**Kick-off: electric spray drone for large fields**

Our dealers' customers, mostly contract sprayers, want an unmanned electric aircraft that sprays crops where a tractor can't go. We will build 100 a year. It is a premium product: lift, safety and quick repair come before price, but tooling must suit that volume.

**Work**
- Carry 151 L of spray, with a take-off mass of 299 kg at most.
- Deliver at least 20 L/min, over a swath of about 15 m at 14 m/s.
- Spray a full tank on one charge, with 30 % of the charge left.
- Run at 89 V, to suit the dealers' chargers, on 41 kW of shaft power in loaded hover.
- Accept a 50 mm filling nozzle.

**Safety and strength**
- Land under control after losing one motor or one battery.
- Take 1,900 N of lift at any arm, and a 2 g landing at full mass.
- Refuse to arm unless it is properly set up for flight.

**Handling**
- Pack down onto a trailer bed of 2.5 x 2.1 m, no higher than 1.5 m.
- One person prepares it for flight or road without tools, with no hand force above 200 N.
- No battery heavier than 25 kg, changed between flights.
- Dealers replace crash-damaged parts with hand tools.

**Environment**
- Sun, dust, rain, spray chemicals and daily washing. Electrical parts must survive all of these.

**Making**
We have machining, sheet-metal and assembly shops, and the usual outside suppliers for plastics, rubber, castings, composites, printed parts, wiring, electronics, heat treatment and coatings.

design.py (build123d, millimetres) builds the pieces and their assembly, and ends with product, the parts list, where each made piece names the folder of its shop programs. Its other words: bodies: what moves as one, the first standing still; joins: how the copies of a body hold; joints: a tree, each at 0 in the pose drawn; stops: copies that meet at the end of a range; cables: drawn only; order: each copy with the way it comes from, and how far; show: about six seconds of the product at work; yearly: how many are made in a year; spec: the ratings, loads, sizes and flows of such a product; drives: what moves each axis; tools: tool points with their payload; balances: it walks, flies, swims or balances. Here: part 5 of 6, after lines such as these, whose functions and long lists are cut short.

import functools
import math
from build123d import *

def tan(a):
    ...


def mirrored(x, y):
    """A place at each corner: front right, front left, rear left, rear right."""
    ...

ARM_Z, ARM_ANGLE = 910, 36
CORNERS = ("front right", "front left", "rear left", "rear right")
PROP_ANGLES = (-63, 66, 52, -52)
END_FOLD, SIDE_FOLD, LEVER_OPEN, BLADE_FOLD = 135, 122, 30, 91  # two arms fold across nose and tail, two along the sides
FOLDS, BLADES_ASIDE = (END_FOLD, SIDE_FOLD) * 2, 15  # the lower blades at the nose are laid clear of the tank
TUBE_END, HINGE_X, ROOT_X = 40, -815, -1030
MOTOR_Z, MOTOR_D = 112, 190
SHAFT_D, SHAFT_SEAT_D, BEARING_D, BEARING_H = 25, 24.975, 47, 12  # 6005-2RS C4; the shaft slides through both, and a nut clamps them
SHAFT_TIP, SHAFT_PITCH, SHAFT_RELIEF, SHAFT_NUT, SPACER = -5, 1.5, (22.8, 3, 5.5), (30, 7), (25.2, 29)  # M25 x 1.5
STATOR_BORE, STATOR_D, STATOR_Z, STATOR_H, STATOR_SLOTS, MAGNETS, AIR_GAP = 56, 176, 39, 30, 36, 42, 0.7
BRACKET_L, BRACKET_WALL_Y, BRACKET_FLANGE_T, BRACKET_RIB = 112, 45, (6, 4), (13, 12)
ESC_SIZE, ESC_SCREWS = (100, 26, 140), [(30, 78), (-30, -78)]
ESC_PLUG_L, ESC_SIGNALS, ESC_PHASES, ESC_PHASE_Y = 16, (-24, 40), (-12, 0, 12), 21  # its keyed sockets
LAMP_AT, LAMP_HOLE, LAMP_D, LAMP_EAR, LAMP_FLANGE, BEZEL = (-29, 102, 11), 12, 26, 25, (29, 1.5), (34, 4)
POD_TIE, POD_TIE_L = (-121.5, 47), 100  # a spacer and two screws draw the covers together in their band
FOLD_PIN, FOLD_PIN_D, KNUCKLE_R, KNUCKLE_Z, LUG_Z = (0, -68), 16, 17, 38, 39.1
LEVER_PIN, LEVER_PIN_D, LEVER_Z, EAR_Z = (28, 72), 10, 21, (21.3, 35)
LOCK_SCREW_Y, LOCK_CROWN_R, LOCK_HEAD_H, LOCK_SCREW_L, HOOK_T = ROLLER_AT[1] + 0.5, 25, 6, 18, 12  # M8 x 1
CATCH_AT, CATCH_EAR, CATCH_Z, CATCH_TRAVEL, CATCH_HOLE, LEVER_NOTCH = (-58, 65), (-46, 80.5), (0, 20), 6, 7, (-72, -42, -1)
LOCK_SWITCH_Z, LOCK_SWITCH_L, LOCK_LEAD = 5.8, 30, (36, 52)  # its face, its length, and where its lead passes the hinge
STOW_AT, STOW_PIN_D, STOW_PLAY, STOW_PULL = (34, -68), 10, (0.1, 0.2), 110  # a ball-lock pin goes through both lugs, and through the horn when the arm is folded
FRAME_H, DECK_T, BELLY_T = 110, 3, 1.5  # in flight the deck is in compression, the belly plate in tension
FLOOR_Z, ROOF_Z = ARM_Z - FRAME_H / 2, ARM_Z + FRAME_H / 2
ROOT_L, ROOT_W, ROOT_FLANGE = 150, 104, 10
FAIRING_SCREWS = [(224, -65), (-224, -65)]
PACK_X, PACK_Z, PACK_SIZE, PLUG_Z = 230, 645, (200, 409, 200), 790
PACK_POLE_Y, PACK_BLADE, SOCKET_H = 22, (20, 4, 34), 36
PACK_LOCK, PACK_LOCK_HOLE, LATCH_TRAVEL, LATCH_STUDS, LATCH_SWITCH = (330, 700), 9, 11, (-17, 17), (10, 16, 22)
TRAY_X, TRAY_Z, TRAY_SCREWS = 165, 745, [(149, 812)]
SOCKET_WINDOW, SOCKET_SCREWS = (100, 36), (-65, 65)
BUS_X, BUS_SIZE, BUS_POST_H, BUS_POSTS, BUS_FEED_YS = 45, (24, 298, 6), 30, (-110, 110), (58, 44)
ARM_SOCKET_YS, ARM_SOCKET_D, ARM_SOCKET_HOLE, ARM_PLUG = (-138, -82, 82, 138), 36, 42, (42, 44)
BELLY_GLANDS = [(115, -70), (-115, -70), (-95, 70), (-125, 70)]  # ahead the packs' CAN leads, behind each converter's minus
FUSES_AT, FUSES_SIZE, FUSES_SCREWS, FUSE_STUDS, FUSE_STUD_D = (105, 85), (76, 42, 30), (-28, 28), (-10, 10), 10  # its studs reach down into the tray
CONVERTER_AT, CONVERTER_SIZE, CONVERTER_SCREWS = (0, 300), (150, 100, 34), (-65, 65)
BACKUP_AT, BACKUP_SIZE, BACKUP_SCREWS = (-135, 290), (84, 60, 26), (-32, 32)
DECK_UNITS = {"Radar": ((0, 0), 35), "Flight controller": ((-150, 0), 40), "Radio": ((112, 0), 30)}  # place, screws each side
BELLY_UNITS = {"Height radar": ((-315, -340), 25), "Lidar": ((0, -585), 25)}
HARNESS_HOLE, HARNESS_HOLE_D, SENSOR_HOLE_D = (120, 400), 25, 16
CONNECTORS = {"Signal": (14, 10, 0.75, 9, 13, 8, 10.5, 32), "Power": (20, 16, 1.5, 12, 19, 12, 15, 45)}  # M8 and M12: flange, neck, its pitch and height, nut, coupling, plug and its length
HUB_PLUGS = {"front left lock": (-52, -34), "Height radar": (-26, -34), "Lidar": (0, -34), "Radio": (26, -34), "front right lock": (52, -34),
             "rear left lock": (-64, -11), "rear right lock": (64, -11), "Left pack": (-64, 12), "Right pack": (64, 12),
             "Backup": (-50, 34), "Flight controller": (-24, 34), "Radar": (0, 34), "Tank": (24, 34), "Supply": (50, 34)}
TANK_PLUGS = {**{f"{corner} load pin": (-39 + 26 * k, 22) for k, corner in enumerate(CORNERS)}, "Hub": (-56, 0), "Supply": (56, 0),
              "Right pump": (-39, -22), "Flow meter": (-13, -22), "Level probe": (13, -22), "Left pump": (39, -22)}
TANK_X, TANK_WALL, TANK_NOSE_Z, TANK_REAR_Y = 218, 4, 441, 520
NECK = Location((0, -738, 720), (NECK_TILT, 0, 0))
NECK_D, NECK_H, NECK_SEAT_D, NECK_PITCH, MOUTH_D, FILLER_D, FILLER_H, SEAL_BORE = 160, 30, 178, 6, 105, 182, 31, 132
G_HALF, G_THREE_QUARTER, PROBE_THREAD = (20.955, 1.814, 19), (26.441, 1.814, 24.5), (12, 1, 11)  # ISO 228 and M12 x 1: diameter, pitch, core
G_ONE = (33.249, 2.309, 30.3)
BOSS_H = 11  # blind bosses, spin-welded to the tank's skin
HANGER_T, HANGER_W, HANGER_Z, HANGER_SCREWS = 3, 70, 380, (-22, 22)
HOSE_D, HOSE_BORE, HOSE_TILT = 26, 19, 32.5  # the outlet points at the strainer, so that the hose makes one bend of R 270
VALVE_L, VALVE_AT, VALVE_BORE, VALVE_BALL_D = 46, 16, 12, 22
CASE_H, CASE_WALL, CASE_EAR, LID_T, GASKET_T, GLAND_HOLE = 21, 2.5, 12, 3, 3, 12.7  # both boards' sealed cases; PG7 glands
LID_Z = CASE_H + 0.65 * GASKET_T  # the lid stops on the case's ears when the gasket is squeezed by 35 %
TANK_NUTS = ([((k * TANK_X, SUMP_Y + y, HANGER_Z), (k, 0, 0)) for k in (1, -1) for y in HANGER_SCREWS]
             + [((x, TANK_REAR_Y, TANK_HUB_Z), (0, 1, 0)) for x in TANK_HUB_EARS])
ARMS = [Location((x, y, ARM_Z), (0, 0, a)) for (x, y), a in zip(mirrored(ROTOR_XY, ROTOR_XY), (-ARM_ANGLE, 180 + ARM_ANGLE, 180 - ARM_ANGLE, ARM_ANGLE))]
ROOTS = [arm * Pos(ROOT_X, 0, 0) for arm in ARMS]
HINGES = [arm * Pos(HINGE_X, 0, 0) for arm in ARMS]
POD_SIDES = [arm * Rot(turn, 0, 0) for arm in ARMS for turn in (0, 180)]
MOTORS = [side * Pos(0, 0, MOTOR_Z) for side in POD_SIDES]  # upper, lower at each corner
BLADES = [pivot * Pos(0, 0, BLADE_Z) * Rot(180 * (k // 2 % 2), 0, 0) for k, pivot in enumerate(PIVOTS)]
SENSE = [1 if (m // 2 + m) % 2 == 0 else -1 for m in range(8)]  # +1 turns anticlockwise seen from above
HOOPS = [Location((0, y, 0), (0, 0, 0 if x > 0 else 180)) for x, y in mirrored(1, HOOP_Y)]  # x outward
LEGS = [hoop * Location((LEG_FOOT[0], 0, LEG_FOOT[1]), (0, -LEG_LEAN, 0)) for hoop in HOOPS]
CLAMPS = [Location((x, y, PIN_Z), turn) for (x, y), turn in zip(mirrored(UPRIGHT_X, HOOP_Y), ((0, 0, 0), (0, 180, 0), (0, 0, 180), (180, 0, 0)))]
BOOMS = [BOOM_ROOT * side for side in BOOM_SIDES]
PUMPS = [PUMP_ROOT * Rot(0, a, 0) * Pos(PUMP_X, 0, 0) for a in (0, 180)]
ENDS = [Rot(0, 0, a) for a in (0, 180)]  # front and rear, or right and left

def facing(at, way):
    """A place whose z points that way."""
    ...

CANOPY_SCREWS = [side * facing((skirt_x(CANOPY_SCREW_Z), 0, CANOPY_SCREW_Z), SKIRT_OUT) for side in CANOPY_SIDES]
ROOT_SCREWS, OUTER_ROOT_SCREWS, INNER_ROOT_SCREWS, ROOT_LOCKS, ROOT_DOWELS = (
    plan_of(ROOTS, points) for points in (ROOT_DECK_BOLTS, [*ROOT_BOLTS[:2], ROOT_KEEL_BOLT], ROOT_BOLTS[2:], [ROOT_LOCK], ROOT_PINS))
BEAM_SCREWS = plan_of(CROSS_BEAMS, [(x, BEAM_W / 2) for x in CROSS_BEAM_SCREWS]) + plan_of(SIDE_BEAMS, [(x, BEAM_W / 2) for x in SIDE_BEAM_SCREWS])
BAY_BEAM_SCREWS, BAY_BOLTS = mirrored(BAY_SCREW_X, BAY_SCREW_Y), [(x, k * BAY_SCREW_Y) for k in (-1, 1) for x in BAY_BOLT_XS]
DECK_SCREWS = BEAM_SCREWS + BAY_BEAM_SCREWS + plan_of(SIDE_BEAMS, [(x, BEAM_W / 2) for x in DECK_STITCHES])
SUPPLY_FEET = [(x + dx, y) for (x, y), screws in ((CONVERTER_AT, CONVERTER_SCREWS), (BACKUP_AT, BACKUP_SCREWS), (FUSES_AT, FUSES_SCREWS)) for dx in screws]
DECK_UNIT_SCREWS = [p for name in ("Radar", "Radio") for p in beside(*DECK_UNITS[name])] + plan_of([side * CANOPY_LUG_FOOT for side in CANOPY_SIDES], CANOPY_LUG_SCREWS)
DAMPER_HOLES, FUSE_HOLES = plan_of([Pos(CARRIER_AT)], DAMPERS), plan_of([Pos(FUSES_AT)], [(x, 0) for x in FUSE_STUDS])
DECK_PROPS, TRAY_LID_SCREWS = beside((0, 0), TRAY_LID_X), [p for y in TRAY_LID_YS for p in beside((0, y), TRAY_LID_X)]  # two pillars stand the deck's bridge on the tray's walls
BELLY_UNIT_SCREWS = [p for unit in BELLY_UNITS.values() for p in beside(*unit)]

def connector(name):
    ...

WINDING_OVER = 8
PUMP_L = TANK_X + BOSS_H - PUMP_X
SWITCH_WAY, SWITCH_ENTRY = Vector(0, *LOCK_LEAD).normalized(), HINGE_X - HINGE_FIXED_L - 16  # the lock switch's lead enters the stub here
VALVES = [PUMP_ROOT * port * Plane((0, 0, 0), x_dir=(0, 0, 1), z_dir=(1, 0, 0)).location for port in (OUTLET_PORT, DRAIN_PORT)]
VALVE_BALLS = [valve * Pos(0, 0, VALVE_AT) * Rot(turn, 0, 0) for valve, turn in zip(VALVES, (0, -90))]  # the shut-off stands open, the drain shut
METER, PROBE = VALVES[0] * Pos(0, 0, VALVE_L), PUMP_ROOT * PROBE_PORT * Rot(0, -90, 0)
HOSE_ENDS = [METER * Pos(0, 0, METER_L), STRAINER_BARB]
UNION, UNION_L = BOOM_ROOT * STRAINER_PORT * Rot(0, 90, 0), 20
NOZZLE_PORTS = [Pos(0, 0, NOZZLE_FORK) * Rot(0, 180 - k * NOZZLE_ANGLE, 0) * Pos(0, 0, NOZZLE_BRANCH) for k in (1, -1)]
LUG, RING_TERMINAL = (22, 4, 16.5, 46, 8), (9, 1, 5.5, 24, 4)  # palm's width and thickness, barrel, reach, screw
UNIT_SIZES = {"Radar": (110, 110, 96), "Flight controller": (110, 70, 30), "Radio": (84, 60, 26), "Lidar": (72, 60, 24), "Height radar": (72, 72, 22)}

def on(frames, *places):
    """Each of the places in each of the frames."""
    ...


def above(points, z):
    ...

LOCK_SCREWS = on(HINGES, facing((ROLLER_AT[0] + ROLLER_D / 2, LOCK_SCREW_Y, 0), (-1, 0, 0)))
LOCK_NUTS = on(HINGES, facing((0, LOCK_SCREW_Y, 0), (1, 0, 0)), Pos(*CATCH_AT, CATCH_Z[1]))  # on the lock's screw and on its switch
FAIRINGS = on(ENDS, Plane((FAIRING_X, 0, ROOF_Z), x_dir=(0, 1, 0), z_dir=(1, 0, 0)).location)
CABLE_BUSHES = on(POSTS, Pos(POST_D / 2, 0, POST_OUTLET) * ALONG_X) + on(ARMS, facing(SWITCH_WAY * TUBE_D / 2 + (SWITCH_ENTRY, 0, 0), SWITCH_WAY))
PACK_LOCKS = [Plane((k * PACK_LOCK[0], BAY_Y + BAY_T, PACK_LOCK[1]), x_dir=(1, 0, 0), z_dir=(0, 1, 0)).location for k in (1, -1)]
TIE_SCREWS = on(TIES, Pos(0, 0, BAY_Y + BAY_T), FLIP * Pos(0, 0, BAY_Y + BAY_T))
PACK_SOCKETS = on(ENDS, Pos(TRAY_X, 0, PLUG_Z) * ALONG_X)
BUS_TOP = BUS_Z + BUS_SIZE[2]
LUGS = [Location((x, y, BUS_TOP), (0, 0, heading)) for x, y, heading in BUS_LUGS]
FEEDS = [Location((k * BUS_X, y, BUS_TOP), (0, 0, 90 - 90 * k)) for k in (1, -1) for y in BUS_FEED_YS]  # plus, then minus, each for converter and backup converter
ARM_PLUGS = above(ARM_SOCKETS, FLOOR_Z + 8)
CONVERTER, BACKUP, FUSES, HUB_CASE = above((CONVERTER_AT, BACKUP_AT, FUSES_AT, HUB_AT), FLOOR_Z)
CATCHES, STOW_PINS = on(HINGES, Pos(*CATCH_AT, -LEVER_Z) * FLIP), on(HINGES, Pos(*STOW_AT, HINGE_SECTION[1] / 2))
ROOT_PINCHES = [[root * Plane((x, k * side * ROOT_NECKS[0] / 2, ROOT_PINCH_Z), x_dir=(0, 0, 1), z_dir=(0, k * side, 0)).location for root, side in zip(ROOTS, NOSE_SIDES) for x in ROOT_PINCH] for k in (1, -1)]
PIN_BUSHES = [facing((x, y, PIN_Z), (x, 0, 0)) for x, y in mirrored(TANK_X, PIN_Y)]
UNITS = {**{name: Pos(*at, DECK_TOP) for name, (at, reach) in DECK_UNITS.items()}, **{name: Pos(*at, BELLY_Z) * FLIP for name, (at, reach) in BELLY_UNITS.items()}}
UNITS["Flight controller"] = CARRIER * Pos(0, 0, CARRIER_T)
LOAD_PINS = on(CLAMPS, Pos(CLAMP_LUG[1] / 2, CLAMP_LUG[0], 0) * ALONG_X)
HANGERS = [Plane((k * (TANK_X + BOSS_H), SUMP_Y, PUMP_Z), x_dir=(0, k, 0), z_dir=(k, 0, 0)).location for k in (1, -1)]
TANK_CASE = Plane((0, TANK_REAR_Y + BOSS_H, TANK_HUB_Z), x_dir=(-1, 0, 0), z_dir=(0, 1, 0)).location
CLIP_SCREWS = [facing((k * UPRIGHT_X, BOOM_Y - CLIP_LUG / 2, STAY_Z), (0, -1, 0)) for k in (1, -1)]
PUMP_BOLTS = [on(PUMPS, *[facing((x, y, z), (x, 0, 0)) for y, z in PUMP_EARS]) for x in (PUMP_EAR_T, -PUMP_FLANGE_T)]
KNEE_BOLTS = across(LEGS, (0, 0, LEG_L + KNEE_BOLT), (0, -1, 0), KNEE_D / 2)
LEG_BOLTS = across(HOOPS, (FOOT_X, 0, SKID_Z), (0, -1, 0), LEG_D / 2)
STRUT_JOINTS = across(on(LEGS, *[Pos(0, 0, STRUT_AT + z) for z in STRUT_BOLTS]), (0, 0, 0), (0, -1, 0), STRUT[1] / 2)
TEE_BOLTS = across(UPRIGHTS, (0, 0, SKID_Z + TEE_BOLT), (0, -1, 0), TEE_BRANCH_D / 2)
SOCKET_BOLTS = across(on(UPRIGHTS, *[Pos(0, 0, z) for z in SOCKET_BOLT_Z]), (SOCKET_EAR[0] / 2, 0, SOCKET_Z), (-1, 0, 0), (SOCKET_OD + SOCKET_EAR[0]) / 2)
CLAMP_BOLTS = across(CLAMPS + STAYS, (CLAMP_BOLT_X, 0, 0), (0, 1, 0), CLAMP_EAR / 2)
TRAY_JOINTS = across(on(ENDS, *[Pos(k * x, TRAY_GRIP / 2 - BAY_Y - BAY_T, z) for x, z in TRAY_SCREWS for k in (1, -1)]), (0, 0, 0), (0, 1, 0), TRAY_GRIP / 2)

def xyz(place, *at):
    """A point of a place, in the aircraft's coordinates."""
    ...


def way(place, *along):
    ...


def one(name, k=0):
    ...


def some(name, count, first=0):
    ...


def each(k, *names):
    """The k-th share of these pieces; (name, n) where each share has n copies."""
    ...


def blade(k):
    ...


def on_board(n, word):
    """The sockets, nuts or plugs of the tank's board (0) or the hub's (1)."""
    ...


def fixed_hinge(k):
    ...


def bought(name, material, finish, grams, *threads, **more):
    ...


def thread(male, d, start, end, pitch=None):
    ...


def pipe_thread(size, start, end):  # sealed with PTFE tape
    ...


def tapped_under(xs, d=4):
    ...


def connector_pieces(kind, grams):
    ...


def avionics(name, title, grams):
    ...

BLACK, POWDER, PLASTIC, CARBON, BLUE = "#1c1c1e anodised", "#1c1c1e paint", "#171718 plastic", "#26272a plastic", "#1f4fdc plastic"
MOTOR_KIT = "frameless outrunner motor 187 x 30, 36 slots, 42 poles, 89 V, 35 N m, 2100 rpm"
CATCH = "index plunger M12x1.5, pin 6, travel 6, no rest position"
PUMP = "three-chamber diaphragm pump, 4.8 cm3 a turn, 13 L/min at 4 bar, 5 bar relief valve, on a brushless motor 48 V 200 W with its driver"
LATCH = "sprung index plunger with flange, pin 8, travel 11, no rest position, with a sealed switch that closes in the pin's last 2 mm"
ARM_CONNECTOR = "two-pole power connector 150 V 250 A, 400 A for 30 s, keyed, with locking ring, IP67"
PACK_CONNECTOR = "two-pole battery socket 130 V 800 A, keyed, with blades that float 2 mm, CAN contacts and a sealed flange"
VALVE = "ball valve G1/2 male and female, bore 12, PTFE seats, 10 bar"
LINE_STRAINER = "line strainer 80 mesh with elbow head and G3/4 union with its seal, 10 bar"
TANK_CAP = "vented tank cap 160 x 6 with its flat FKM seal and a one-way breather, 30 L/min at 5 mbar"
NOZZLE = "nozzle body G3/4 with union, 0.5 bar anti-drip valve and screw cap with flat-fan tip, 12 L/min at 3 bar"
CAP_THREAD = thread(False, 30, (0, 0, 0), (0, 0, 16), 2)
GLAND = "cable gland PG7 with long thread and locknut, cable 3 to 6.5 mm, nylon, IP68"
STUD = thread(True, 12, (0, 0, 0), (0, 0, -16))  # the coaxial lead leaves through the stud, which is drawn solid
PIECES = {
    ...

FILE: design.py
    # Every screw that has no lock nut goes in with medium thread-locking compound.
    **{name: {"bought": size, "finish": "blackened steel"} for size, names in {
        "ISO7380 M8x12": ("Post screw",), "ISO7380 M8x20": ("Flange screw",), "ISO7380 M6x12": ("Insulator screw",),
        "ISO7380 M4x10": ("Unit screw", "Carrier screw", "Pillar screw"), "ISO4762 M4x10": ("Controller screw", "Cover screw"), "ISO4762 M6x25": ("Motor screw",), "ISO7380 M5x10": ("Canopy screw",),
        "ISO4762 M8x30": ("Clamp bolt",), "ISO4762 M6x60": ("Hub screw",), "ISO4762 M8x25": ("Socket screw", "Shoe screw"), "ISO4026 M6x8": ("Load pin screw",),
        "ISO4762 M6x20": ("Pod pinch screw",)}.items() for name in names},
    **{name: {"bought": size} for size, names in {
        "ISO7380 M5x10": ("Beam screw", "Tie screw", "Supply screw"), "ISO7380 M5x6": ("Fairing screw",), "ISO7380 M5x8": ("Tray screw",), "ISO7380 M4x6": ("Terminal screw", "Tray lid screw"),
        "ISO4762 M6x16": ("Bus screw", "Arm socket screw"), "ISO4762 M8x20": ("Lug screw",), "ISO4762 M6x50": ("Strut bolt", "Root pinch bolt"), "ISO4762 M6x60": ("Upright bolt", "Leg bolt"), "ISO4762 M6x70": ("Knee bolt",),
        "ISO10511 M4": ("Latch nut", "Lamp nut"), "ISO7040 M5": ("Bulkhead nut",), "ISO7040 M6": ("Lock nut", "Root pinch nut"), "ISO7040 M8": ("Clamp nut", "Lug nut"), "ISO4035 M8x1": ("Jam nut",), "ISO4035 M12": ("Antenna nut",),
        "CLINCH M5": ("Fairing nut", "Tray nut"), "STUD M4x10": ("Latch stud",), "ISO2338 6x10": ("Root pin",), "STANDOFF M4x4": ("Tray standoff",), "ISO7380 M5x12": ("Bulkhead screw",),
        "ISO7380 M8x12": ("Root screw",), "BEARING 6005": ("Bearing outer ring", "Bearing inner ring")}.items() for name in names},
    **{name: {"bought": size, "material": "stainless steel", "finish": "stainless steel"}
       for name, size in (("Hanger screw", "ISO7380 M6x12 A2"), ("Case screw", "ISO7380 M6x35 A2"), ("Clip screw", "ISO4762 M6x25 A2"), ("Pump bolt", "ISO4762 M5x20 A2"), ("Pump nut", "ISO7040 M5"),
                          ("Stub lock screw", "ISO7380 M8x20 A2"), ("Pod set screw", "ISO4026 M6x8 A2"), ("Band screw", "ISO7380 M4x16 A2"), ("Lamp screw", "ISO7380 M4x16 A2"))},
    "Tube set screw": bought("nylon set screw M8 x 20", "PA6", PLASTIC, 1.1, thread(True, 8, (0, 0, 0), (0, 0, -20))),
    **{name: {"bought": size, "material": "rubber FKM", "finish": "black rubber"} for name, size in (("Suction O-ring", "ORING 20x2.5"), ("Delivery O-ring", "ORING 12x2.5"))},
    **{f"{sense} blade": bought(f"folding propeller blade 73 x 21 inch, {sense.lower()}, cored, in balanced pairs", "carbon fibre", "#4a4b4f plastic", 420) for sense in ("Anticlockwise", "Clockwise")},
    "Lever pin": bought("hardened dowel pin 10 m6 x 70, steel, ISO 8734", "hardened steel", "steel", 43), "Roller pin": bought("hardened dowel pin 8 m6 x 40, steel, ISO 8734", "hardened steel", "steel", 15.7),
    "Lock screw": bought("hardened stop screw M8 x 1 x 18, hexagon head with a spherical crown R25, 56 HRC", "hardened steel", "blackened steel", 13, thread(True, 8, (0, 0, -LOCK_HEAD_H), (0, 0, -LOCK_HEAD_H - LOCK_SCREW_L), 1)),
    "Blade spring": bought("disc spring DIN 2093 C, 25 x 12.2 x 0.7, 600 N", "stainless spring steel", "steel", 2.05, flexible=True),
    "Antenna washer": bought("washer ISO 7093 M12, 13 x 37 x 3", "zinc steel", "zinc steel", 22),
    "Vent grommet": bought("rubber edge channel for a 2 mm wall, joined to a ring of 86", "rubber EPDM", "black rubber", 8),
    "Cable gland": bought(GLAND, "PA6", PLASTIC, 4.2, thread(True, 12.5, (0, 0, 0), (0, 0, -10), 1.27)), "Gland nut": bought(GLAND, "PA6", PLASTIC, 0.9, thread(False, 12.5, (0, 0, 0), (0, 0, 5), 1.27)),
    "Fold pin circlip": bought("shaft circlip DIN 471 16 x 1, groove 15.2 x 1.1", "spring steel", "blackened steel", 0.8, flexible=True),
    "Shaft nut": bought("thin lock nut M25 x 1.5 with a collar, 30 across flats, 7 high", "zinc steel", "zinc steel", 15, thread(False, SHAFT_D, (0, 0, 0), (0, 0, SHAFT_NUT[1]), SHAFT_PITCH)),
    "Stow pin": bought("ball lock pin 10 x 120, button head, stainless, 43 kN double shear", "stainless steel", "stainless steel", 85),
    "Hinge bush": bought("flanged composite bush 16 x 18 x 17, PTFE lined", "steel, bronze and PTFE", "bronze", 8.3),
    "Roller bush": bought("composite bush ISO 3547 8 x 10 x 15, PTFE lined", "steel, bronze and PTFE", "bronze", 3.1),
    "Blade pivot": bought("shoulder screw ISO 7379 12 x 30, M10", "hardened steel", "steel", 49, thread(True, 10, (0, 0, -3), (0, 0, -16))),
    "Blade washer": bought("acetal friction washer 12.2 x 48 x 1", "acetal (POM)", "#303032 plastic", 2.4),
    "Blade shim": bought("shim ring 12.2 x 48 x 0.5, from a set of 0.1 to 0.9", "stainless steel", "steel", 6.6),
    "Tank nut": bought("spin-weld boss with a blind stainless M6 insert", "HDPE", "#c9cbce plastic", 8, thread(False, 6, (0, 0, BOSS_H), (0, 0, 1))),
    "Pin bush": bought("flanged rubber bush 25 x 44 x 40, 70 Shore A", "rubber EPDM", "black rubber", 60),
    "Catch body": bought(CATCH, "zinc steel", "blackened steel", 16, thread(True, 12, (0, 0, -1), (0, 0, -20), 1.5)),
    "Catch plunger": bought(CATCH, "steel pin with a PA6 knob", PLASTIC, 16),
    "Pack latch body": bought(LATCH, "zinc steel", "blackened steel", 40), "Pack latch pin": bought(LATCH, "steel pin with a PA6 knob", PLASTIC, 24),
    "Socket grommet": bought("rubber grommet for a 42 mm hole, 42 x 36", "rubber EPDM", "black rubber", 4),
    "Cable bush": bought("push-in cable bush for a 9 mm hole", "rubber", "black rubber", 0.4),
    "Harness grommet": bought("rubber grommet for a 25 mm hole, 25 x 19", "rubber", "black rubber", 3),
    "Arm tube": bought("carbon tube 80 x 3 x 850 with a glass outer ply, cut and drilled", "carbon fibre", CARBON, 955), "Stub tube": bought("carbon tube 80 x 3 x 350 with a glass outer ply, cut and drilled", "carbon fibre", CARBON, 393),
    "Upright": bought("carbon tube 40 x 2 x 770 with a glass outer ply, cut and drilled", "carbon fibre", CARBON, 285),
    "Cross tube": bought("carbon tube 45.6 x 2 x 860 with a glass outer ply, ground and drilled", "carbon fibre", CARBON, 365),
    "Strut": bought("rectangular carbon tube 60 x 40 x 2 x 226, cut and drilled", "carbon fibre", CARBON, 133),
    "Stator": bought(MOTOR_KIT, "laminated silicon steel on an aluminium spider", "steel", 1250), "Stator windings": bought(MOTOR_KIT, "copper, class H", "copper", 650),
    "Magnet ring": bought(MOTOR_KIT, "steel ring with neodymium magnets", "nickel", 650),
    "Motor controller": bought("sensorless FOC motor controller 36-130 V, 120 A, 300 A peak, CAN and PWM inputs, 12 V lamp output, keyed sockets, potted", "aluminium", "dark grey paint", 650),
    "Lamp": bought("green LED navigation lamp 12 V 1 W, sealed", "polycarbonate", "green", 10), "Lamp bezel": bought("bezel for a 26 mm lens, with one screw ear", "PA6", PLASTIC, 2.5),
    "Cover spacer": bought("hexagon spacer M4 x 100, female at both ends, 7 across flats", "aluminium", "aluminium", 11,
                           *[thread(False, 4, (0, 0, k * POD_TIE_L / 2), (0, 0, k * (POD_TIE_L / 2 - 12))) for k in (1, -1)]),
    "Socket seal": bought("rubber sealing collar 38.5 x 52 x 5", "rubber EPDM", "black rubber", 5),
    "Lock switch": bought("inductive proximity switch M8 x 1 x 30, flush, senses steel only, range 1.5 mm, 12 V, NPN", "stainless steel", "steel", 9, thread(True, 8, (0, 0, 0), (0, 0, LOCK_SWITCH_L), 1)),
    "Battery pack": bought("lithium battery pack 24S 89 V 38 Ah, 700 A for 30 s, with BMS, fuse, thermistor, pre-charge, power switch and isolated CAN", "pouch cells in a plastic case", "dark grey plastic", 18500),
    "Pack socket": bought(PACK_CONNECTOR, "PA66", PLASTIC, 250, *[thread(False, 5, (0, y, 0), (0, y, 12)) for y in SOCKET_SCREWS]), "Pack contact": bought(PACK_CONNECTOR, "copper, silver plated", "tin", 45),
    "Pack buffer": bought("rubber buffer ring 35 x 9.5 x 15, 50 Shore A", "rubber EPDM", "black rubber", 15), "Tray drain": bought("push-in duckbill drain valve for a 10 mm hole", "rubber EPDM", "black rubber", 1),
    "Damper": bought("damping ball 17 x 12 for 8 mm holes, 0.5 N/mm", "silicone", "#2a5fc8 rubber", 2),
    "Deck pillar": bought("male-female hexagon standoff M4 x 110 + 6, 8 across flats", "aluminium", "aluminium", 16, thread(True, 4, (0, 0, 0), (0, 0, -6)), thread(False, 4, (0, 0, FRAME_H), (0, 0, FRAME_H - 10))),
    **connector_pieces("Signal", (7, 1.5, 5)), **connector_pieces("Power", (16, 2.5, 13)),
    "Arm socket": bought(ARM_CONNECTOR, "PA66 and copper", PLASTIC, 150, *[thread(False, 6, (x, 0, 0), (x, 0, 12)) for x in (BUS_X, -BUS_X)]), "Arm plug": bought(ARM_CONNECTOR, "PA66 and copper", PLASTIC, 70),
    "Fuse block": bought("sealed feed-through fuse block 10 x 38, two separate ways, with DC fuses 10 A and 2 A", "PA66 and copper", PLASTIC, 95, *tapped_under(FUSES_SCREWS)),
    "Bus insulator": bought("standoff insulator 30 mm, M6", "polyester moulding", "#9c2a20 plastic", 30, thread(False, 6, (0, 0, 0), (0, 0, 12)), thread(False, 6, (0, 0, BUS_POST_H), (0, 0, BUS_POST_H - 12))),
    "Cable lug": bought("tubular cable lug 70 mm2, M8", "tinned copper", "tin", 38), "Ring terminal": bought("insulated ring terminal 2.5 mm2, M4", "tinned copper", "tin", 1.2),
    "Converter": bought("DC converter 60-130 V to 48 V 10 A and 12 V 5 A, fused, potted", "aluminium", "dark grey paint", 650, *tapped_under(CONVERTER_SCREWS)),
    "Backup converter": bought("DC converter 60-130 V to 12 V 5 A, two outputs, each with its own current limit, potted", "aluminium", "dark grey paint", 180, *tapped_under(BACKUP_SCREWS)),
    "Radar": avionics("Radar", "all-round obstacle radar 77 GHz, 12 V 12 W, CAN", 450), "Flight controller": avionics("Flight controller", "flight controller with two IMUs and RTK receiver, two 12 V inputs, 6 W, three CAN buses, a powered serial port, eight PWM outputs", 260),
    "Radio": avionics("Radio", "control and video radio 2.4 GHz, two 12 V inputs, 8 W, CAN and serial", 150), "Lidar": avionics("Lidar", "forward lidar, 12 V 5 W, CAN", 180),
    "Height radar": avionics("Height radar", "terrain radar 24 GHz, 12 V 2 W, CAN", 110),
    "Short antenna": bought("helical GNSS antenna 68 x 111, M12 stud", "ASA radome", PLASTIC, 110, STUD), "Tall antenna": bought("RTK correction antenna 900 MHz 42 x 195, M12 stud", "ASA radome", PLASTIC, 95, STUD),
    "Whip antenna": bought("whip antenna 2.4 GHz 283 mm, M8 stud", "glass fibre sleeve", PLASTIC, 70, thread(True, 8, (0, 0, 0), (0, 0, -12))),
    "Load pin": bought("load pin 25 mm, 5 kN, 0.5-4.5 V output", "stainless steel 17-4", "steel", 200),
    "Filler neck": bought("spin-weld filler neck 160 x 6", "HDPE", "#c9cbce plastic", 150, thread(True, NECK_D, (0, 0, 0), (0, 0, 3 - NECK_H), NECK_PITCH)),
    "Filler basket": bought("filler basket 100 x 130, 30 mesh", "PP", PLASTIC, 45),
    "Valve body": bought(VALVE, "glass-filled PP", PLASTIC, 35, pipe_thread(G_HALF, (0, 0, 0), (0, 0, -13)), thread(False, G_HALF[0], (0, 0, VALVE_L), (0, 0, VALVE_L - 15), G_HALF[1])),
    "Valve ball": bought(VALVE, "glass-filled PP", PLASTIC, 10),
    "Filler cap": bought(TANK_CAP, "PP", PLASTIC, 220, thread(False, NECK_D, (0, 0, 5 - FILLER_H), (0, 0, 0), NECK_PITCH)),
    "Cap seal": bought(TANK_CAP, "rubber FKM", "black rubber", 19), "Sump grommet": bought("tank grommet 25 x 32, FKM", "rubber FKM", "black rubber", 9),
    "Pump": bought(PUMP, "PP head with FKM diaphragms and valves on an aluminium motor", PLASTIC, 750, *[thread(False, 6, (PUMP_L, y, 0), (PUMP_L - 14, y, 0)) for y in HANGER_SCREWS]),
    "Pump rotor": bought(PUMP, "stainless shaft, magnets, swash plate", "steel", 280),
    "Level probe": bought("optical level switch M12 x 1, 5 V, NPN open-collector output, with its seal", "polysulphone", PLASTIC, 15, pipe_thread(PROBE_THREAD, (0, 0, 0), (0, 0, 16))),
    "Flow meter": bought("turbine flow meter G1/2, 2-40 L/min, 5 V, NPN open-collector pulse output", "glass-filled nylon", PLASTIC, 85, pipe_thread(G_HALF, (0, 0, 0), (0, 0, -13))),
    "Hose": bought("spray hose 19 x 26, EPDM, 10 bar", "rubber EPDM", "black rubber", 90, tube=HOSE_D), "Hose clip": bought("worm-drive hose clip 20-32", "stainless steel", "steel", 14),
    "Strainer": bought(LINE_STRAINER, "glass-filled nylon", PLASTIC, 420),
    "Union nipple": bought(LINE_STRAINER, "glass-filled nylon", PLASTIC, 22, pipe_thread(G_THREE_QUARTER, (0, 0, 0), (0, 0, -13)), pipe_thread(G_ONE, (0, 0, 7), (0, 0, UNION_L))),
    "Union nut": bought(LINE_STRAINER, "glass-filled nylon", PLASTIC, 14, thread(False, G_ONE[0], (0, 0, 9), (0, 0, UNION_L + 4), G_ONE[1])),
    "Nozzle body": bought(NOZZLE, "glass-filled nylon", PLASTIC, 230, pipe_thread(G_THREE_QUARTER, (0, 0, 0), (0, 0, 13)), *[thread(True, 30, xyz(port, 0, 0, 0), xyz(port, 0, 0, 16), 2) for port in NOZZLE_PORTS]),
    "Nozzle cap": bought(NOZZLE, "acetal", "#1b62e6 plastic", 35, CAP_THREAD), "Anti-drip valve": bought(NOZZLE, "PP and FKM", PLASTIC, 30, CAP_THREAD),
}

ROTORS = [f"{corner} {level} rotor" for corner in CORNERS for level in ("upper", "lower")]
BLADE_NAMES = [f"{rotor[:-6]} blade {n}" for rotor in ROTORS for n in (1, 2)]
PUMP_NAMES = ("right pump", "left pump")
Z = [0, 0, 1]
BODIES, JOINS, JOINTS, STOPS, DRIVES, FOLDED = {"frame": []}, [], [], [], [], {}


def join(how, a, *others):
    JOINS.extend([a, b, how] for b in others)


def joint(name, kind, base, moves, at, axis, **more):
    JOINTS.append({"name": name, "type": kind, "on": base, "moves": moves, "at": at, "axis": axis, **more})


def stop(name, at, a, b):
    STOPS.append({"joint": name, "at": at, "between": [a, b]})


for k, corner in enumerate(CORNERS):
    arm, lever, catch, stow, fold = (f"{corner} {word}" for word in ("arm", "lever", "catch", "stow pin", "fold"))
    fixed, (moving, tube, stub) = fixed_hinge(k), each(k, "Moving hinge half", "Arm tube", "Stub tube")
    BODIES[arm] = each(2 * k, "Tube set screw", "Cable guide") + each(k, "Moving hinge half", "Fold pin", "Fold pin circlip", "Lever pin", "Arm tube", "Pod bracket", ("Pod pinch screw", 2), "Pod set screw",
        "Left pod cover", "Right pod cover", "Pod vent", "Vent grommet", "Cover spacer", ("Band screw", 2), ("Lamp", 2), ("Lamp bezel", 2), ("Lamp screw", 2), ("Lamp nut", 2),
        ("Motor controller", 2), ("Controller screw", 4), ("Cover screw", 4), ("Motor plate", 2), ("Motor screw", 8), ("Bearing tower", 2), ("Stator", 2), ("Stator windings", 2), ("Bearing outer ring", 4))
    BODIES[lever], BODIES[catch] = each(k, "Lock lever", "Lock roller", "Roller bush", "Roller pin", "Catch body"), each(k, "Catch plunger")  # the roller turns freely on its pin
    BODIES[stow] = each(k, "Stow pin")
    # The roots are bolted, and clamp their stubs; the pods clamp their tubes. Each tube is a spare together with its hinge half.
    join("press", *each(k, "Arm root", ("Root pin", 2)))
    join("clamp", *each(k, "Arm root", "Stub tube"))
    join("clamp", *each(k, "Pod bracket", "Arm tube"))
    join("glue", stub, fixed)
    join("glue", tube, moving)
    join("glue", moving, one("Cable guide", 2 * k))
    join("glue", fixed, one("Cable guide", 2 * k + 1))
    join("press", *each(k, "Vent grommet", "Pod vent"), tube)
    join("press", stub, one("Root boot", k), one("Cable bush", 4 + k))
    join("press", fixed, *each(k, ("Hinge bush", 2)))
    join("press", moving, one("Lever pin", k))
    join("press", *each(k, "Lock lever", "Roller pin"))
    join("press", *each(k, "Lock roller", "Roller bush"))
    stowed = {}  # to fold an arm, its blades are laid back along it
    for m in (2 * k, 2 * k + 1):
        stowed[ROTORS[m]] = round((ARMS[k].orientation.Z + 90 - PROP_ANGLES[k] + 180) % 360 - 180) * SENSE[m] + BLADES_ASIDE * (m == 1)
        stowed[BLADE_NAMES[2 * m]], stowed[BLADE_NAMES[2 * m + 1]] = 90, -90
    FOLDED.update(stowed)
    # Spread, the arm is held by the shut lever; folded, by the stow pin. The packs are changed with the arms spread.
    joint(fold, "hinge", "frame", arm, xyz(HINGES[k], *FOLD_PIN, 0), [0, 0, -1], range=[0, FOLDS[k]], holds_by=each(k, "Lock roller", "Lock screw"),
          after={catch: CATCH_TRAVEL, lever: LEVER_OPEN, stow: STOW_PULL, **stowed})
    joint(lever, "hinge", arm, lever, xyz(HINGES[k], *LEVER_PIN, 0), [0, 0, -1], range=[0, LEVER_OPEN], holds_by=[one("Catch plunger", k), fixed], after={catch: CATCH_TRAVEL})
    joint(catch, "slide", lever, catch, xyz(CATCHES[k], 0, 0, 0), [0, 0, -1], range=[0, CATCH_TRAVEL], holds_by=each(k, "Catch plunger", "Catch body"))
    joint(stow, "slide", arm, stow, xyz(STOW_PINS[k], 0, 0, 0), Z, range=[0, STOW_PULL], comes_out=True)
    stop(stow, 0, one("Stow pin", k), moving)
    stop(fold, 0, moving, fixed)
    stop(fold, FOLDS[k], moving, fixed)
    stop(lever, 0, one("Lock lever", k), stub)
    stop(lever, LEVER_OPEN, one("Lock lever", k), moving)

for m, rotor in enumerate(ROTORS):
    BODIES[rotor] = each(m, "Rotor shaft", "Shaft nut", "Bearing spacer", "Rotor cap", "Rotor can", "Magnet ring", "Fan cover", "Propeller hub", "Clamp plate", ("Bearing inner ring", 2), ("Hub screw", 4), ("Blade pivot", 2), ("Blade washer", 4), ("Blade shim", 2), ("Blade spring", 2))
    join("glue", *each(m, "Bearing tower", "Motor plate", "Stator"))  # retaining compound
    join("press", *each(m, "Bearing tower", ("Bearing outer ring", 2)))
    join("press", *each(m, "Rotor shaft", "Rotor cap"))
    join("glue", *each(m, "Rotor can", "Rotor cap", "Magnet ring"))
    joint(rotor, "hinge", f"{CORNERS[m // 2]} arm", rotor, xyz(MOTORS[m], 0, 0, 0), [0, 0, SENSE[m]])
    DRIVES.append({"joint": rotor, "by": each(m, "Stator", "Magnet ring"), "rated": 35, "peak": 75, "speed": 2100 * 6})

for k, name in enumerate(BLADE_NAMES):
    BODIES[name] = [blade(k), one("Blade bush", k)]
    join("glue", *BODIES[name])
    joint(name, "hinge", ROTORS[k // 2], name, xyz(BLADES[k], 0, 0, 0), Z, range=[-BLADE_FOLD, BLADE_FOLD], holds_by=[one("Blade washer", 2 * k + 1), blade(k)])
    for end in (-BLADE_FOLD, BLADE_FOLD):
        stop(name, end, blade(k), one("Propeller hub", k // 2))

for k, name in enumerate(PUMP_NAMES):
    BODIES[name] = [one("Pump rotor", k)]
    joint(name, "hinge", "frame", name, xyz(PUMPS[k], 0, 0, 0), way(PUMPS[k], 1, 0, 0))
    DRIVES.append({"joint": name, "by": each(k, "Pump", "Pump rotor"), "rated": 0.6, "peak": 1.2, "speed": 3000 * 6})
    join("glue", one("Boom pipe", k), "Boom manifold-1", one("Boom end", k))
    join("clamp", *each(k, "Boom clip", "Boom pipe"))
    join("clamp", *each(k, "Boom stay", "Upright"))
    join("glue", "Deck-1", one("Deck rib", k))
    join("glue", *each(k, "End panel", "Cross beam"))
    join("clamp", one("Hose clip", k), "Hose-1")

for k, name in enumerate(("shut-off valve", "drain valve")):
    BODIES[name] = each(k, "Valve ball")
    joint(name, "hinge", "frame", name, xyz(VALVE_BALLS[k], 0, 0, 0), way(VALVES[k], 1, 0, 0), range=[0, 90], holds_by=each(k, "Valve ball", "Valve body"))

for k, name in enumerate(("right pack latch", "left pack latch")):
    BODIES[name] = each(k, "Pack latch pin")
    joint(name, "slide", "frame", name, xyz(PACK_LOCKS[k], 0, 0, 0), [0, 1, 0], range=[0, LATCH_TRAVEL], holds_by=each(k, "Pack latch pin", "Pack latch body"))

BODIES["filler cap"] = ["Filler cap-1", "Cap seal-1"]
joint("filler cap", "screw", "frame", "filler cap", xyz(NECK, 0, 0, 0), way(NECK, 0, 0, 1), range=[0, 1800], pitch=NECK_PITCH, comes_out=True)
join("weld", "Tank-1", "Filler neck-1", *some("Tank nut", len(TANK_NUTS)))  # spin-welded
join("rests", "Filler basket-1", "Filler neck-1")
join("press", "Tank-1", *some("Pin bush", 2))
join("press", "Sump grommet-1", "Tank-1", "Pump manifold-1")
join("glue", "Tank hub lid-1", "Tank hub gasket-1")
join("glue", "Hub lid-1", "Hub gasket-1")
join("glue", "Belly plate-1", "Tray gasket-1")
join("press", "Hose-1", "Flow meter-1", "Strainer-1")  # it is bent to push it onto both barbs, and then its clips are drawn up
join("press", "Power tray-1", *some("Tray nut", 4), *some("Tray standoff", len(TRAY_LID_SCREWS + DECK_PROPS)), *some("Tray drain", 2))  # nuts, standoffs and studs are self-clinching
join("solder", "Tank board-1", *on_board(0, "socket"))
join("solder", "Hub board-1", *on_board(1, "socket"))
join("press", "Belly plate-1", "Harness grommet-1", *some("Socket grommet", 4))
join("press", "Bulkhead-2", *some("Latch stud", 4))
FAIRING_NUT_WALLS = [int(xyz(place, 0, 0, 0)[1] > 0) for place in on(FAIRINGS, *above(FAIRING_SCREWS, 0))]
for k in range(4):
    join("press", one("Bulkhead", FAIRING_NUT_WALLS[k]), one("Fairing nut", k))
    join("glue", one("Cross tube", k // 2), one("Tee", k))
    join("press", *each(k, "Leg", "Foot", "Leg sleeve"))
    join("clamp", *each(k, "Tank clamp", "Upright"))
    join("press", *each(k, "Upright", "Socket seal"))
    join("press", *each(k, "Load pin", "Pin bush"))
    join("press", *each(k, "Antenna post", "Cable bush"))
    join("press", one("Damper", k), "Deck-1", "Controller carrier-1")
    join("press", one("Tie rod", 2 + k // 2), one("Pack buffer", k))


# ---------------------------------------------------------------- order of assembly
def put(copies, place=Pos(), along=(0, 0, 1), travel=60, **more):
    """These copies come along a direction of that place."""
    return {"put": [copies] if isinstance(copies, str) else copies, "from": way(place, *along), "travel": travel, **more}


def first(copy):
    return {"put": [copy]}


def group(name, steps, *place, **more):
    """Built aside, then put in as one."""
    return [{"group": name, "steps": steps}, put("@" + name, *place, **more) if place or more else first("@" + name)]


def screwed(name, places, start=0, travel=80):
    return [put(one(name, start + k), place, travel=travel) for k, place in enumerate(places)]


DOWNWARD, OUTWARD = (0, 0, -1), (1, 0, 0)


def motor_steps(m):
    at = MOTORS[m]
    bell = [first(one("Rotor can", m)), put(one("Magnet ring", m), at), put(one("Rotor cap", m), at), put(one("Rotor shaft", m), at, travel=120)]
    return [first(one("Motor plate", m)), put(one("Bearing tower", m), at, DOWNWARD, 100), put(each(m, "Stator", "Stator windings"), at),
            put(each(2 * m, "Bearing outer ring", "Bearing inner ring"), at, DOWNWARD), put(one("Bearing spacer", m), at, travel=80),
            put(each(2 * m + 1, "Bearing outer ring", "Bearing inner ring"), at), *group(f"bell {m + 1}", bell, at, travel=110), put(one("Shaft nut", m), at, DOWNWARD, 20)]


def propeller_steps(m):
    """Built on the bench: everything is threaded on the two pivots, which then screw into the hub."""
    at = MOTORS[m]
    steps = [first(one("Clamp plate", m)), put(each(m, ("Blade pivot", 2)), at)]
    for k in (2 * m, 2 * m + 1):
        steps += [put(one("Blade spring", k), at, DOWNWARD), put(one("Blade shim", k), at, DOWNWARD), put(one("Blade washer", 2 * k + 1), at, DOWNWARD),
                  *group(f"blade {k + 1}", [first(blade(k)), put(one("Blade bush", k), at)], at, DOWNWARD), put(one("Blade washer", 2 * k), at, DOWNWARD)]
    steps += [put(one("Propeller hub", m), at, DOWNWARD)]
    return [put(one("Fan cover", m), at), *group(f"propeller {m + 1}", steps, at), put(each(m, ("Hub screw", 4)), at, travel=80)]


def arm_steps(k):
    at = ARMS[k]
    steps = [first(one("Arm tube", k)), put(one("Pod bracket", k), at, OUTWARD, 120), put(one("Pod set screw", k), at, (0, 1, 0), 20), put(each(k, ("Pod pinch screw", 2)), at, (0, 1, 0), 70)]
    for m in (2 * k, 2 * k + 1):
        steps += [*group(f"motor {m + 1}", motor_steps(m), MOTORS[m]), put(each(m, ("Motor screw", 4)), MOTORS[m], travel=125)]
    for m, cover in ((2 * k, "Left pod cover"), (2 * k + 1, "Right pod cover")):
        side = POD_SIDES[m], (0, 1, 0)
        lamp = [first(one(cover, k)), *[put(one(name, m), *side, 20) for name in ("Lamp", "Lamp bezel", "Lamp screw")], put(one("Lamp nut", m), POD_SIDES[m], (0, -1, 0), 20)]
        steps += [put(one("Motor controller", m), *side), put(each(m, ("Controller screw", 2)), *side), *group(f"cover {m + 1}", lamp, *side, 120), put(each(m, ("Cover screw", 2)), *side),
                  *[put(one("Cover spacer", k), at, (0, -1, 0))] * (m == 2 * k), put(one("Band screw", m), *side, 20)]
    vent = [first(one("Pod vent", k)), put(one("Vent grommet", k), at, (-1, 0, 0), 10)]
    half = [first(one("Moving hinge half", k)), put(one("Cable guide", 2 * k), at, OUTWARD, 100)]
    steps += [*group(f"vent {k + 1}", vent, at, (-1, 0, 0), 620), *group(f"moving half {k + 1}", half, at, (-1, 0, 0), 100), put(one("Tube set screw", 2 * k))]
    roller = [first(one("Lock roller", k)), put(one("Roller bush", k), travel=20)]
    lever = [first(one("Lock lever", k)), *group(f"roller {k + 1}", roller, at, (0, -1, 0)), put(one("Roller pin", k))]
    return steps, lever

def stub_steps(k):
    at = ARMS[k]
    return [first(fixed_hinge(k)), put(one("Cable guide", 2 * k + 1), at, (-1, 0, 0), 80), put(one("Stub tube", k), at, (-1, 0, 0), 80), put(one("Root boot", k), at, (-1, 0, 0), 230),
            put(one("Tube set screw", 2 * k + 1)), put(one("Hinge bush", 2 * k)), put(one("Hinge bush", 2 * k + 1), at, DOWNWARD), put(one("Cable bush", 4 + k), CABLE_BUSHES[4 + k], travel=20),
            put(one("Lock screw", k), LOCK_SCREWS[k], travel=22), put(one("Lock switch", k)), *screwed("Jam nut", LOCK_NUTS[2 * k:2 * k + 2], 2 * k, 20)]


def bolted(name, k, nut, places, n, nuts="Lock nut"):
    return [put(one(name, k), places[0][n], travel=90), put(one(nuts, nut), places[1][n], travel=14)]


def hoop_steps(h):
    steps = [first(one("Cross tube", h))]
    for k in (2 * h, 2 * h + 1):
        out, up = (HOOPS[k], OUTWARD), LEGS[k]
        leg = [first(one("Leg", k)), put(one("Foot", k), HOOPS[k], (-1, 0, 0), 130), put(one("Leg sleeve", k), up, travel=370), put(one("Knee", k), up, travel=80), *bolted("Knee bolt", k, k, KNEE_BOLTS, k),
               put(one("Strut", k), up), put(one("Leg shoe", k), up), *[step for n in (2 * k, 2 * k + 1) for step in bolted("Strut bolt", n, 4 + n, STRUT_JOINTS, n)]]
        stay = [put(one("Boom stay", k), travel=430), *bolted("Clamp bolt", 4 + k, 4 + k, CLAMP_BOLTS, 4 + k, "Clamp nut")] if h == 0 else []
        steps += [put(one("Tee", k), *out, 260), put(one("Upright", k), travel=100), *bolted("Upright bolt", k, 12 + k, TEE_BOLTS, k), *stay, put(one("Tank clamp", k), travel=360),
                  *bolted("Clamp bolt", k, k, CLAMP_BOLTS, k, "Clamp nut"), put(one("Socket seal", k), travel=90), *group(f"leg {k + 1}", leg, *out, 200),
                  *bolted("Leg bolt", k, 26 + k, LEG_BOLTS, k)]
    return steps


def case_steps(n, name, board, at):
    lid = [first(f"{name} lid-1"), put(f"{name} gasket-1", at, DOWNWARD), *group(board, [first(f"{board}-1"), put(on_board(n, "socket"), at, travel=10)], at, DOWNWARD), put(on_board(n, "socket nut"), at, travel=20)]
    return [put(f"{name} case-1", at), *group(f"{name} lid", lid, at), put(each(n, ("Case screw", 2)), at, travel=80)]


def tank_steps():
    pumps = [first("Pump manifold-1"), *[put(each(k, "Valve body", "Valve ball"), VALVES[k]) for k in (0, 1)], put("Level probe-1", PROBE, DOWNWARD), put("Flow meter-1", METER)]
    for k in (0, 1):
        pump = [{"put": each(k, "Pump", "Pump rotor")}, put(each(k, "Suction O-ring", "Delivery O-ring"), PUMPS[k], (-1, 0, 0), 15)]
        pumps += [*group(f"pump {k + 1}", pump, PUMPS[k], OUTWARD), *[step for n in (2 * k, 2 * k + 1) for step in bolted("Pump bolt", n, n, PUMP_BOLTS, n, "Pump nut")]]
    steps = [first("Tank-1"), put("Filler neck-1", NECK), *screwed("Tank nut", [facing(*nut) for nut in TANK_NUTS], travel=30), *screwed("Pin bush", PIN_BUSHES, travel=50),
             put("Sump grommet-1", along=DOWNWARD, travel=20), *group("pumps", pumps, along=DOWNWARD)]
    for k in (0, 1):
        steps += [put(one("Pump hanger", k), HANGERS[k]), put(each(k, ("Hanger screw", 4)), HANGERS[k])]
    return steps + case_steps(0, "Tank hub", "Tank board", TANK_CASE)


def boom_steps():
    steps = [first("Boom manifold-1")]
    for k in (0, 1):
        steps += [put(one("Boom pipe", k), BOOMS[k], OUTWARD), put(one("Boom clip", k), BOOMS[k], OUTWARD, 420), put(one("Boom end", k), BOOMS[k], OUTWARD),
                  put(each(k, "Nozzle body", "Nozzle cap", "Anti-drip valve"), along=DOWNWARD)]
    return steps + [put("Union nipple-1", UNION), put(["Strainer-1", "Union nut-1"], UNION)]


def tray_steps():
    steps = [first("Power tray-1"), *screwed("Tray nut", TRAY_JOINTS[1], travel=10), put(some("Tray standoff", len(TRAY_LID_SCREWS + DECK_PROPS)) + some("Tray drain", 2), along=DOWNWARD, travel=10)]
    for k in (0, 1):
        steps += [put(each(k, "Pack socket", ("Pack contact", 2)), PACK_SOCKETS[k]), put(each(k, ("Supply screw", 2)), PACK_SOCKETS[k], DOWNWARD, 30)]
    bus = [first("Arm socket-1"), put(some("Bus plate", 2), along=DOWNWARD), put(some("Arm socket", 3, 1)), put(some("Arm socket screw", 8), along=DOWNWARD),
           put(some("Cable lug", 4) + some("Ring terminal", 4)), put(some("Lug screw", 4) + some("Terminal screw", 4)), put(some("Lug nut", 4), along=DOWNWARD)]
    return steps + [put(some("Bus insulator", 4), travel=130), put(some("Insulator screw", 4), along=DOWNWARD), *group("bus", bus, travel=100), put(some("Bus screw", 4), travel=100)]


def tie_steps(k):
    buffers = [put(one("Pack buffer", 2 * k + n), along=(0, side, 0)) for n, side in enumerate((1, -1))]
    return group(f"tie rod {k + 1}", [first(one("Tie rod", 2 + k)), *buffers], along=DOWNWARD, travel=100)


def order():
    top, bottom, deck_screws, belly_screws = len(DECK_SCREWS), len(BEAM_SCREWS), len(DECK_UNIT_SCREWS), len(BELLY_UNIT_SCREWS)
    steps = [first("Belly plate-1"), put(["Harness grommet-1", *some("Socket grommet", 4)]), put(some("Cable gland", 4)), put(some("Gland nut", 4), along=DOWNWARD), put("Tray gasket-1", along=DOWNWARD),
             put(["Converter-1", "Backup converter-1", "Fuse block-1"]), put(some("Unit screw", len(SUPPLY_FEET), deck_screws + belly_screws), along=DOWNWARD), put(some("Cross beam", 2) + some("Side beam", 2))]
    for k in range(4):
        steps += [*group(f"root {k + 1}", [first(one("Arm root", k)), put(each(k, ("Root pin", 2)), along=DOWNWARD, travel=20)], travel=200),
                  *group(f"stub {k + 1}", stub_steps(k), ARMS[k], OUTWARD, 160), put(one("Stub lock screw", k), along=DOWNWARD), put(each(k, ("Root pinch nut", 2)), travel=20),
                  put(each(k, ("Root pinch bolt", 2)), ROOT_PINCHES[0][2 * k], travel=90)]
    steps += [put(some("Root screw", len(OUTER_ROOT_SCREWS), len(ROOT_SCREWS)) + some("Beam screw", bottom, top), along=DOWNWARD)]
    for k, end in enumerate(ENDS):
        nuts = [put(one("Fairing nut", n), FAIRINGS[n // 2], DOWNWARD, 10) for n in range(4) if FAIRING_NUT_WALLS[n] == k]
        studs = [put(some("Latch stud", 4), end, (0, 1, 0), 15)] * k
        steps += [*group(f"bulkhead {k + 1}", [first(one("Bulkhead", k)), *nuts, *studs], along=DOWNWARD, travel=150), put(one("End panel", k), end, (0, -1, 0), 100)]
    steps += [put(some("Bulkhead screw", len(BAY_BOLTS)) + some("Beam screw", 4, top + bottom), along=DOWNWARD), put(some("Bulkhead nut", len(BAY_BOLTS))),
              *group("tray", tray_steps(), along=DOWNWARD, travel=250), put(some("Tray lid screw", len(TRAY_LID_SCREWS)) + some("Deck pillar", 2)), *screwed("Tray screw", TRAY_JOINTS[0], travel=20),
              put(some("Tie rod", 2), along=DOWNWARD, travel=100), *tie_steps(0), *tie_steps(1), *screwed("Tie screw", TIE_SCREWS, travel=20),
              *case_steps(1, "Hub", "Hub board", HUB_CASE), put(some("Lock nut", 2, 24), along=DOWNWARD), put([one(name) for name in BELLY_UNITS], along=DOWNWARD),
              put(some("Unit screw", belly_screws, deck_screws))]
    deck = [first("Deck-1"), put(some("Deck rib", 2), along=DOWNWARD), put(["Radar-1", "Radio-1"] + some("Canopy lug", 4)), put(some("Unit screw", deck_screws), along=DOWNWARD)]
    for k in range(4):  # each antenna is screwed into its post while its lead is still free
        deck += group(f"antenna {k + 1}", [first(one("Antenna post", k)), put(one("Short antenna", k)), put(one("Cable bush", k), CABLE_BUSHES[k], travel=20)], travel=60)
    steps += [*group("deck", deck + [put(some("Post screw", 4), along=DOWNWARD)], travel=150), put(some("Root screw", len(ROOT_SCREWS)) + some("Beam screw", top) + some("Pillar screw", 2)),
              put(some("Damper", 4), travel=20), *group("flight controller", [first("Controller carrier-1"), put("Flight controller-1"), put(some("Carrier screw", 2), along=DOWNWARD)], travel=40),
              put(some("Upright socket", 4), along=DOWNWARD), put(some("Socket screw", 4) + some("Flange screw", 8), along=DOWNWARD, travel=150)]
    gear = [*group("front hoop", hoop_steps(0)), *group("tank", tank_steps(), along=(0, 1, 0), travel=450), *group("rear hoop", hoop_steps(1), along=(0, 1, 0), travel=150),
            *screwed("Load pin", LOAD_PINS, travel=95), *screwed("Load pin screw", on(CLAMPS, Rot(-90, 0, 0)), travel=20)]
    steps += [*group("undercarriage", gear, along=DOWNWARD, travel=300), put(some("Shoe screw", 8), along=DOWNWARD, travel=40)]
    for k in range(8):
        steps += bolted("Upright bolt", 4 + k, 16 + k, SOCKET_BOLTS, k)
    steps += [*group("boom", boom_steps(), along=DOWNWARD, travel=120), *screwed("Clip screw", CLIP_SCREWS, travel=40),
              *[{"put": [one("Hose clip", k)], "path": [xyz(Pos(-end.position) * end, 0, 0, 30), [0, 0, -200]]} for k, end in enumerate(HOSE_ENDS)],
              put("Hose-1", along=DOWNWARD, travel=100), put("Filler basket-1", NECK, travel=135), put(["Filler cap-1", "Cap seal-1"], NECK, travel=40),
              put(some("Whip antenna", 2), along=DOWNWARD, travel=30), put(on_board(0, "plug"), TANK_CASE, travel=20), put(on_board(1, "plug"), travel=20)]
    for k in range(4):
        arm, lever = arm_steps(k)
        steps += [*group(f"arm {k + 1}", arm, ARMS[k], OUTWARD, 80), put(one("Fold pin", k), travel=140), put(one("Fold pin circlip", k), along=DOWNWARD, travel=20),
                  *group(f"lever {k + 1}", lever, ARMS[k], (0, 1, 0), turn={"at": xyz(HINGES[k], *LEVER_PIN, 0), "axis": list(DOWNWARD), "angle": LEVER_OPEN - 2}),
                  put(one("Lever pin", k), travel=100), put(each(k, "Catch body", "Catch plunger"), along=DOWNWARD), put(one("Stow pin", k), travel=140), put(one("Arm plug", k), travel=30)]
    for k, end in enumerate(ENDS):
        steps += [{"put": [one("Side fairing", k)], "path": [xyz(end, 20, 0, 0), [0, 0, -5], xyz(end, 90, 0, 0)]},
                  put(each(k, ("Fairing screw", 2)), end, OUTWARD), put(each(k, "Pack latch body", "Pack latch pin"), PACK_LOCKS[k], travel=20),
                  put(each(k, ("Latch nut", 2)), PACK_LOCKS[k], travel=20), put(one("Battery pack", k), end, OUTWARD, 400, aside={one("Pack latch pin", k): [0, LATCH_TRAVEL, 0]})]
    steps += [*group("canopy", [first("Canopy-1"), put("Tall antenna-1"), put("Antenna washer-1", along=DOWNWARD), put("Antenna nut-1", along=DOWNWARD)], travel=260),
              *screwed("Canopy screw", CANOPY_SCREWS, travel=30)]
    return steps + [step for m in range(8) for step in propeller_steps(m)]


# ---------------------------------------------------------------- harness
RED, DARK, ORANGE = "#b3261e rubber", "black rubber", "#d9701a rubber"


def lead(d, finish, *corners, body="frame"):
    """A cable along a chain of corners, each rounded to a little over three diameters. A name among them passes on to that body."""
    points, owners = [], []
    for corner in corners:
        if isinstance(corner, str):
            body = corner
        else:
            points.append(Vector(*corner))
            owners.append(body)
    legs = [(b - a).normalized() for a, b in zip(points, points[1:])]
    stations = [(owners[0], points[0], legs[0])]
    for owner, point, before, after in zip(owners[1:], points[1:], legs, legs[1:]):
        reach = 3.1 * d * tan(before.get_angle(after) / 2)
        for station in ((owner, point - reach * before, before), (owner, point + reach * after, after)):
            if (station[1] - stations[-1][1]).dot(station[2]) > 1:
                stations.append(station)
    if (points[-1] - stations[-1][1]).dot(legs[-1]) <= 1:
        stations.pop()
    stations.append((owners[-1], points[-1], legs[-1]))
    return {"d": d, "finish": finish, "through": [[owner, [round(v, 2) for v in at], [round(v, 4) for v in to]] for owner, at, to in stations]}


def via(place, *points):
    return [xyz(place, *point) for point in points]


def plug_top(name):
    size = CONNECTORS[connector(name)]
    return LID_Z + size[3] + size[-1]


def hub_plug(name, z=944):
    """From the plug straight up, to a height."""
    x, y, low = xyz(HUB_CASE, *HUB_PLUGS[name], plug_top(name))
    return [(x, y, low), (x, y, z)]


def tank_plug(name, rise=78):
    """From the plug straight out, to a height over the lid."""
    return via(TANK_CASE * Pos(*TANK_PLUGS[name], 0), (0, 0, plug_top(name)), (0, 0, LID_Z + LID_T + rise))


def port_z(name):
    """The height of a unit's sockets."""
    return UNITS[name].position.Z + 12


def through_arm(k, y, z, turn_x, turn_y, end_z):
    """In at the root, across the hinge, out at the bracket and back to a controller's socket."""
    return [*via(ARMS[k], (ROOT_X - ROOT_L - 60, y, z), (HINGE_X - 30, y, z)), f"{CORNERS[k]} arm",
            *via(ARMS[k], (HINGE_X + 30, y, z), (HINGE_X + 200, y, z), (-100, y, end_z), (turn_x, y, end_z), (turn_x, turn_y, end_z), (ESC_SIZE[0] / 2, turn_y, end_z))]


def arm_harness(k):
    corner, (sx, sy), arm, cables, z = CORNERS[k], mirrored(1, 1)[k], f"{CORNERS[k]} arm", [], port_z("Flight controller")
    for side in (1, -1):
        for pole, finish in ((1, RED), (-1, DARK)):
            (x, y, top), level = xyz(ARM_PLUGS[k], -4 * sx * pole, 4 * side, ARM_PLUG[1]), ARM_Z + 4 * pole
            slack = [(x, y, level + 26), (sx * (310 + 4 * side), y, level + 16), (sx * (310 + 4 * side), sy * (290 + 4 * side), level), (sx * (125 + 4 * side), sy * (375 + 4 * side), level)]  # drawn out when the arm folds
            cables.append(lead(8, finish, (x, y, top), *slack, *through_arm(k, 4 * side, 4 * pole, 76, 57 * side, 6 * pole)))
    x, face = DECK_UNITS["Flight controller"][0][0] + 35 * sx, UNIT_SIZES["Flight controller"][1] / 2
    way_there = [(x, sy * face, z), (x, sy * 95, z), (x, sy * 175, 948), (sx * 270, sy * 215, 940), (sx * 270, sy * 290, 925), (sx * 112, sy * 385, 925)]
    cables.append(lead(5, DARK, *way_there, *through_arm(k, 8.5, 0, 68, 54, ESC_SIGNALS[0])))
    # A braided sleeve keeps the five leads together: it bends at R 68 round the fold pin and slides through the fixed half's guide.
    cables.append(lead(22, DARK, *via(ARMS[k], (ROOT_X - ROOT_L - 20, 0, 0), (HINGE_X - 30, 0, 0)), arm, *via(ARMS[k], (HINGE_X + 30, 0, 0), (HINGE_X + 180, 0, 0))))
    link = [(50, 54, ESC_SIGNALS[1]), (66, 54, ESC_SIGNALS[1]), (66, -54, -ESC_SIGNALS[0]), (50, -54, -ESC_SIGNALS[0])]  # the signals go on to the other controller
    cables.append(lead(4, DARK, *via(ARMS[k], *link), body=arm))
    for n, side in enumerate((1, -1)):
        x, y, z = LAMP_AT
        cables.append(lead(2.5, DARK, *via(ARMS[k], (x, side * (y - 10), z), (x, side * 78, z), (-60, side * 72, z), (-60, side * 54, z), (-ESC_SIZE[0] / 2, side * 54, z)), body=arm))
        for x in ESC_PHASES:
            cables.append(lead(7, ORANGE, *via(POD_SIDES[2 * k + n] * Pos(x, BRACKET_WALL_Y + ESC_PHASE_Y, 0), (0, 0, ESC_SIZE[2] / 2 + 12), (0, 0, MOTOR_Z + STATOR_Z - WINDING_OVER)), body=arm))
    inside, entry, top = SWITCH_WAY * 26, SWITCH_ENTRY - HINGE_X, LOCK_SWITCH_Z + LOCK_SWITCH_L
    cables.append(lead(3, DARK, *via(HINGES[k], (*CATCH_AT, top), (*CATCH_AT, top + 24), (entry, *(1.15 * v for v in LOCK_LEAD)), (entry, inside.Y, inside.Z)),
                       xyz(ROOTS[k], -ROOT_L - 40, inside.Y, inside.Z), *[(sx * 150, y, 942) for y in ((-390,) if sy < 0 else (330, -240))], *hub_plug(f"{corner} lock", 942)[::-1]))
    return cables


def supply_harness():
    wall, z, cables = TRAY_X - 16, FLOOR_Z + 14, []
    for n, (at, finish) in enumerate(zip(LUGS, (RED, RED, DARK, DARK))):  # the packs are in parallel: each has its own lead to each bus plate
        (x, y, high), side = xyz(at, LUG[3], 0, LUG[2] / 2), way(at, 1, 0, 0)[0]
        pole = side * PACK_POLE_Y * (1 if finish == RED else -1)
        over = [(side * (wall - 22), pole, PLUG_Z), (side * (BUS_X + 28), y, high + 7), (side * 22, y, high + 1)] * (n % 2)
        cables.append(lead(15.5, finish, (side * wall, pole, PLUG_Z), *over, (x, y, high)))
    (cx, cy), (bx, by), fuse_face, controller = CONVERTER_AT, BACKUP_AT, FUSES_AT[1] + FUSES_SIZE[1] / 2, port_z("Flight controller")
    near_face, far_face, backup_face = cy - CONVERTER_SIZE[1] / 2, cy + CONVERTER_SIZE[1] / 2, by - BACKUP_SIZE[1] / 2
    for n, (face, plus_x, minus_x, lane) in enumerate(((near_face, 25, -50, 205), (backup_face, bx + 10, bx - 5, 180))):  # each converter has its own plus, fuse and minus
        (fx, fy), (gx, gy), tails = FUSE_HOLES[n], BELLY_GLANDS[2 + n], [via(FEEDS[k + n], (RING_TERMINAL[3], 0, 3), (RING_TERMINAL[3] + 18 + 22 * n, 0, 3)) for k in (0, 2)]
        cables += [lead(4, RED, *tails[0], (fx, fy, BUS_TOP + 28), (fx, fy, FLOOR_Z - 12)), lead(4, RED, (fx, fuse_face, z), (fx, lane, z + 5 * n), (plus_x, lane, z + 5 * n), (plus_x, face, z)),
                   lead(4, DARK, *tails[1], (gx, gy, BUS_TOP + 22), (gx, gy, FLOOR_Z + 40), (gx, 170, z), (minus_x, face - 25, z), (minus_x, face, z))]
    cables += [lead(4, DARK, (bx - 20, backup_face, z), (bx - 20, 215, z), (bx - 20, 110, controller), (bx - 20, UNIT_SIZES["Flight controller"][1] / 2, controller)),
               lead(5, DARK, (bx + 28, backup_face, z), (bx + 28, 232, z), (-70, 180, 942), (-70, -190, 942), *hub_plug("Backup", 958)[::-1]),
               lead(5, DARK, (60, near_face, z), (60, 220, z), (60, 180, 942), (60, -190, 942), *hub_plug("Supply", 958)[::-1])]
    for k, name, (gx, gy) in zip((1, -1), ("Right pack", "Left pack"), BELLY_GLANDS):
        cables.append(lead(4, DARK, *hub_plug(name), (gx, gy, 944), (gx, gy, PLUG_Z + 44), (k * 125, 0, PLUG_Z + 24), (k * 138, 0, PLUG_Z + 12), (k * (TRAY_X - 6), 0, PLUG_Z + 12)))
    for d, start, plug, dx in ((6.5, [(60, far_face, z), (60, far_face + 28, z)], "Supply", -4), (5, [*hub_plug("Tank"), (90, -200, 942), (90, 200, 942), (105, 340, 897)], "Hub", 5)):
        x, y = HARNESS_HOLE[0] + dx, HARNESS_HOLE[1]
        cables.append(lead(d, DARK, *start, (x, y, start[-1][2] + 10), (x, y, 690), (x, TANK_REAR_Y + 130, 650), *tank_plug(plug, 90)[::-1]))
    return cables
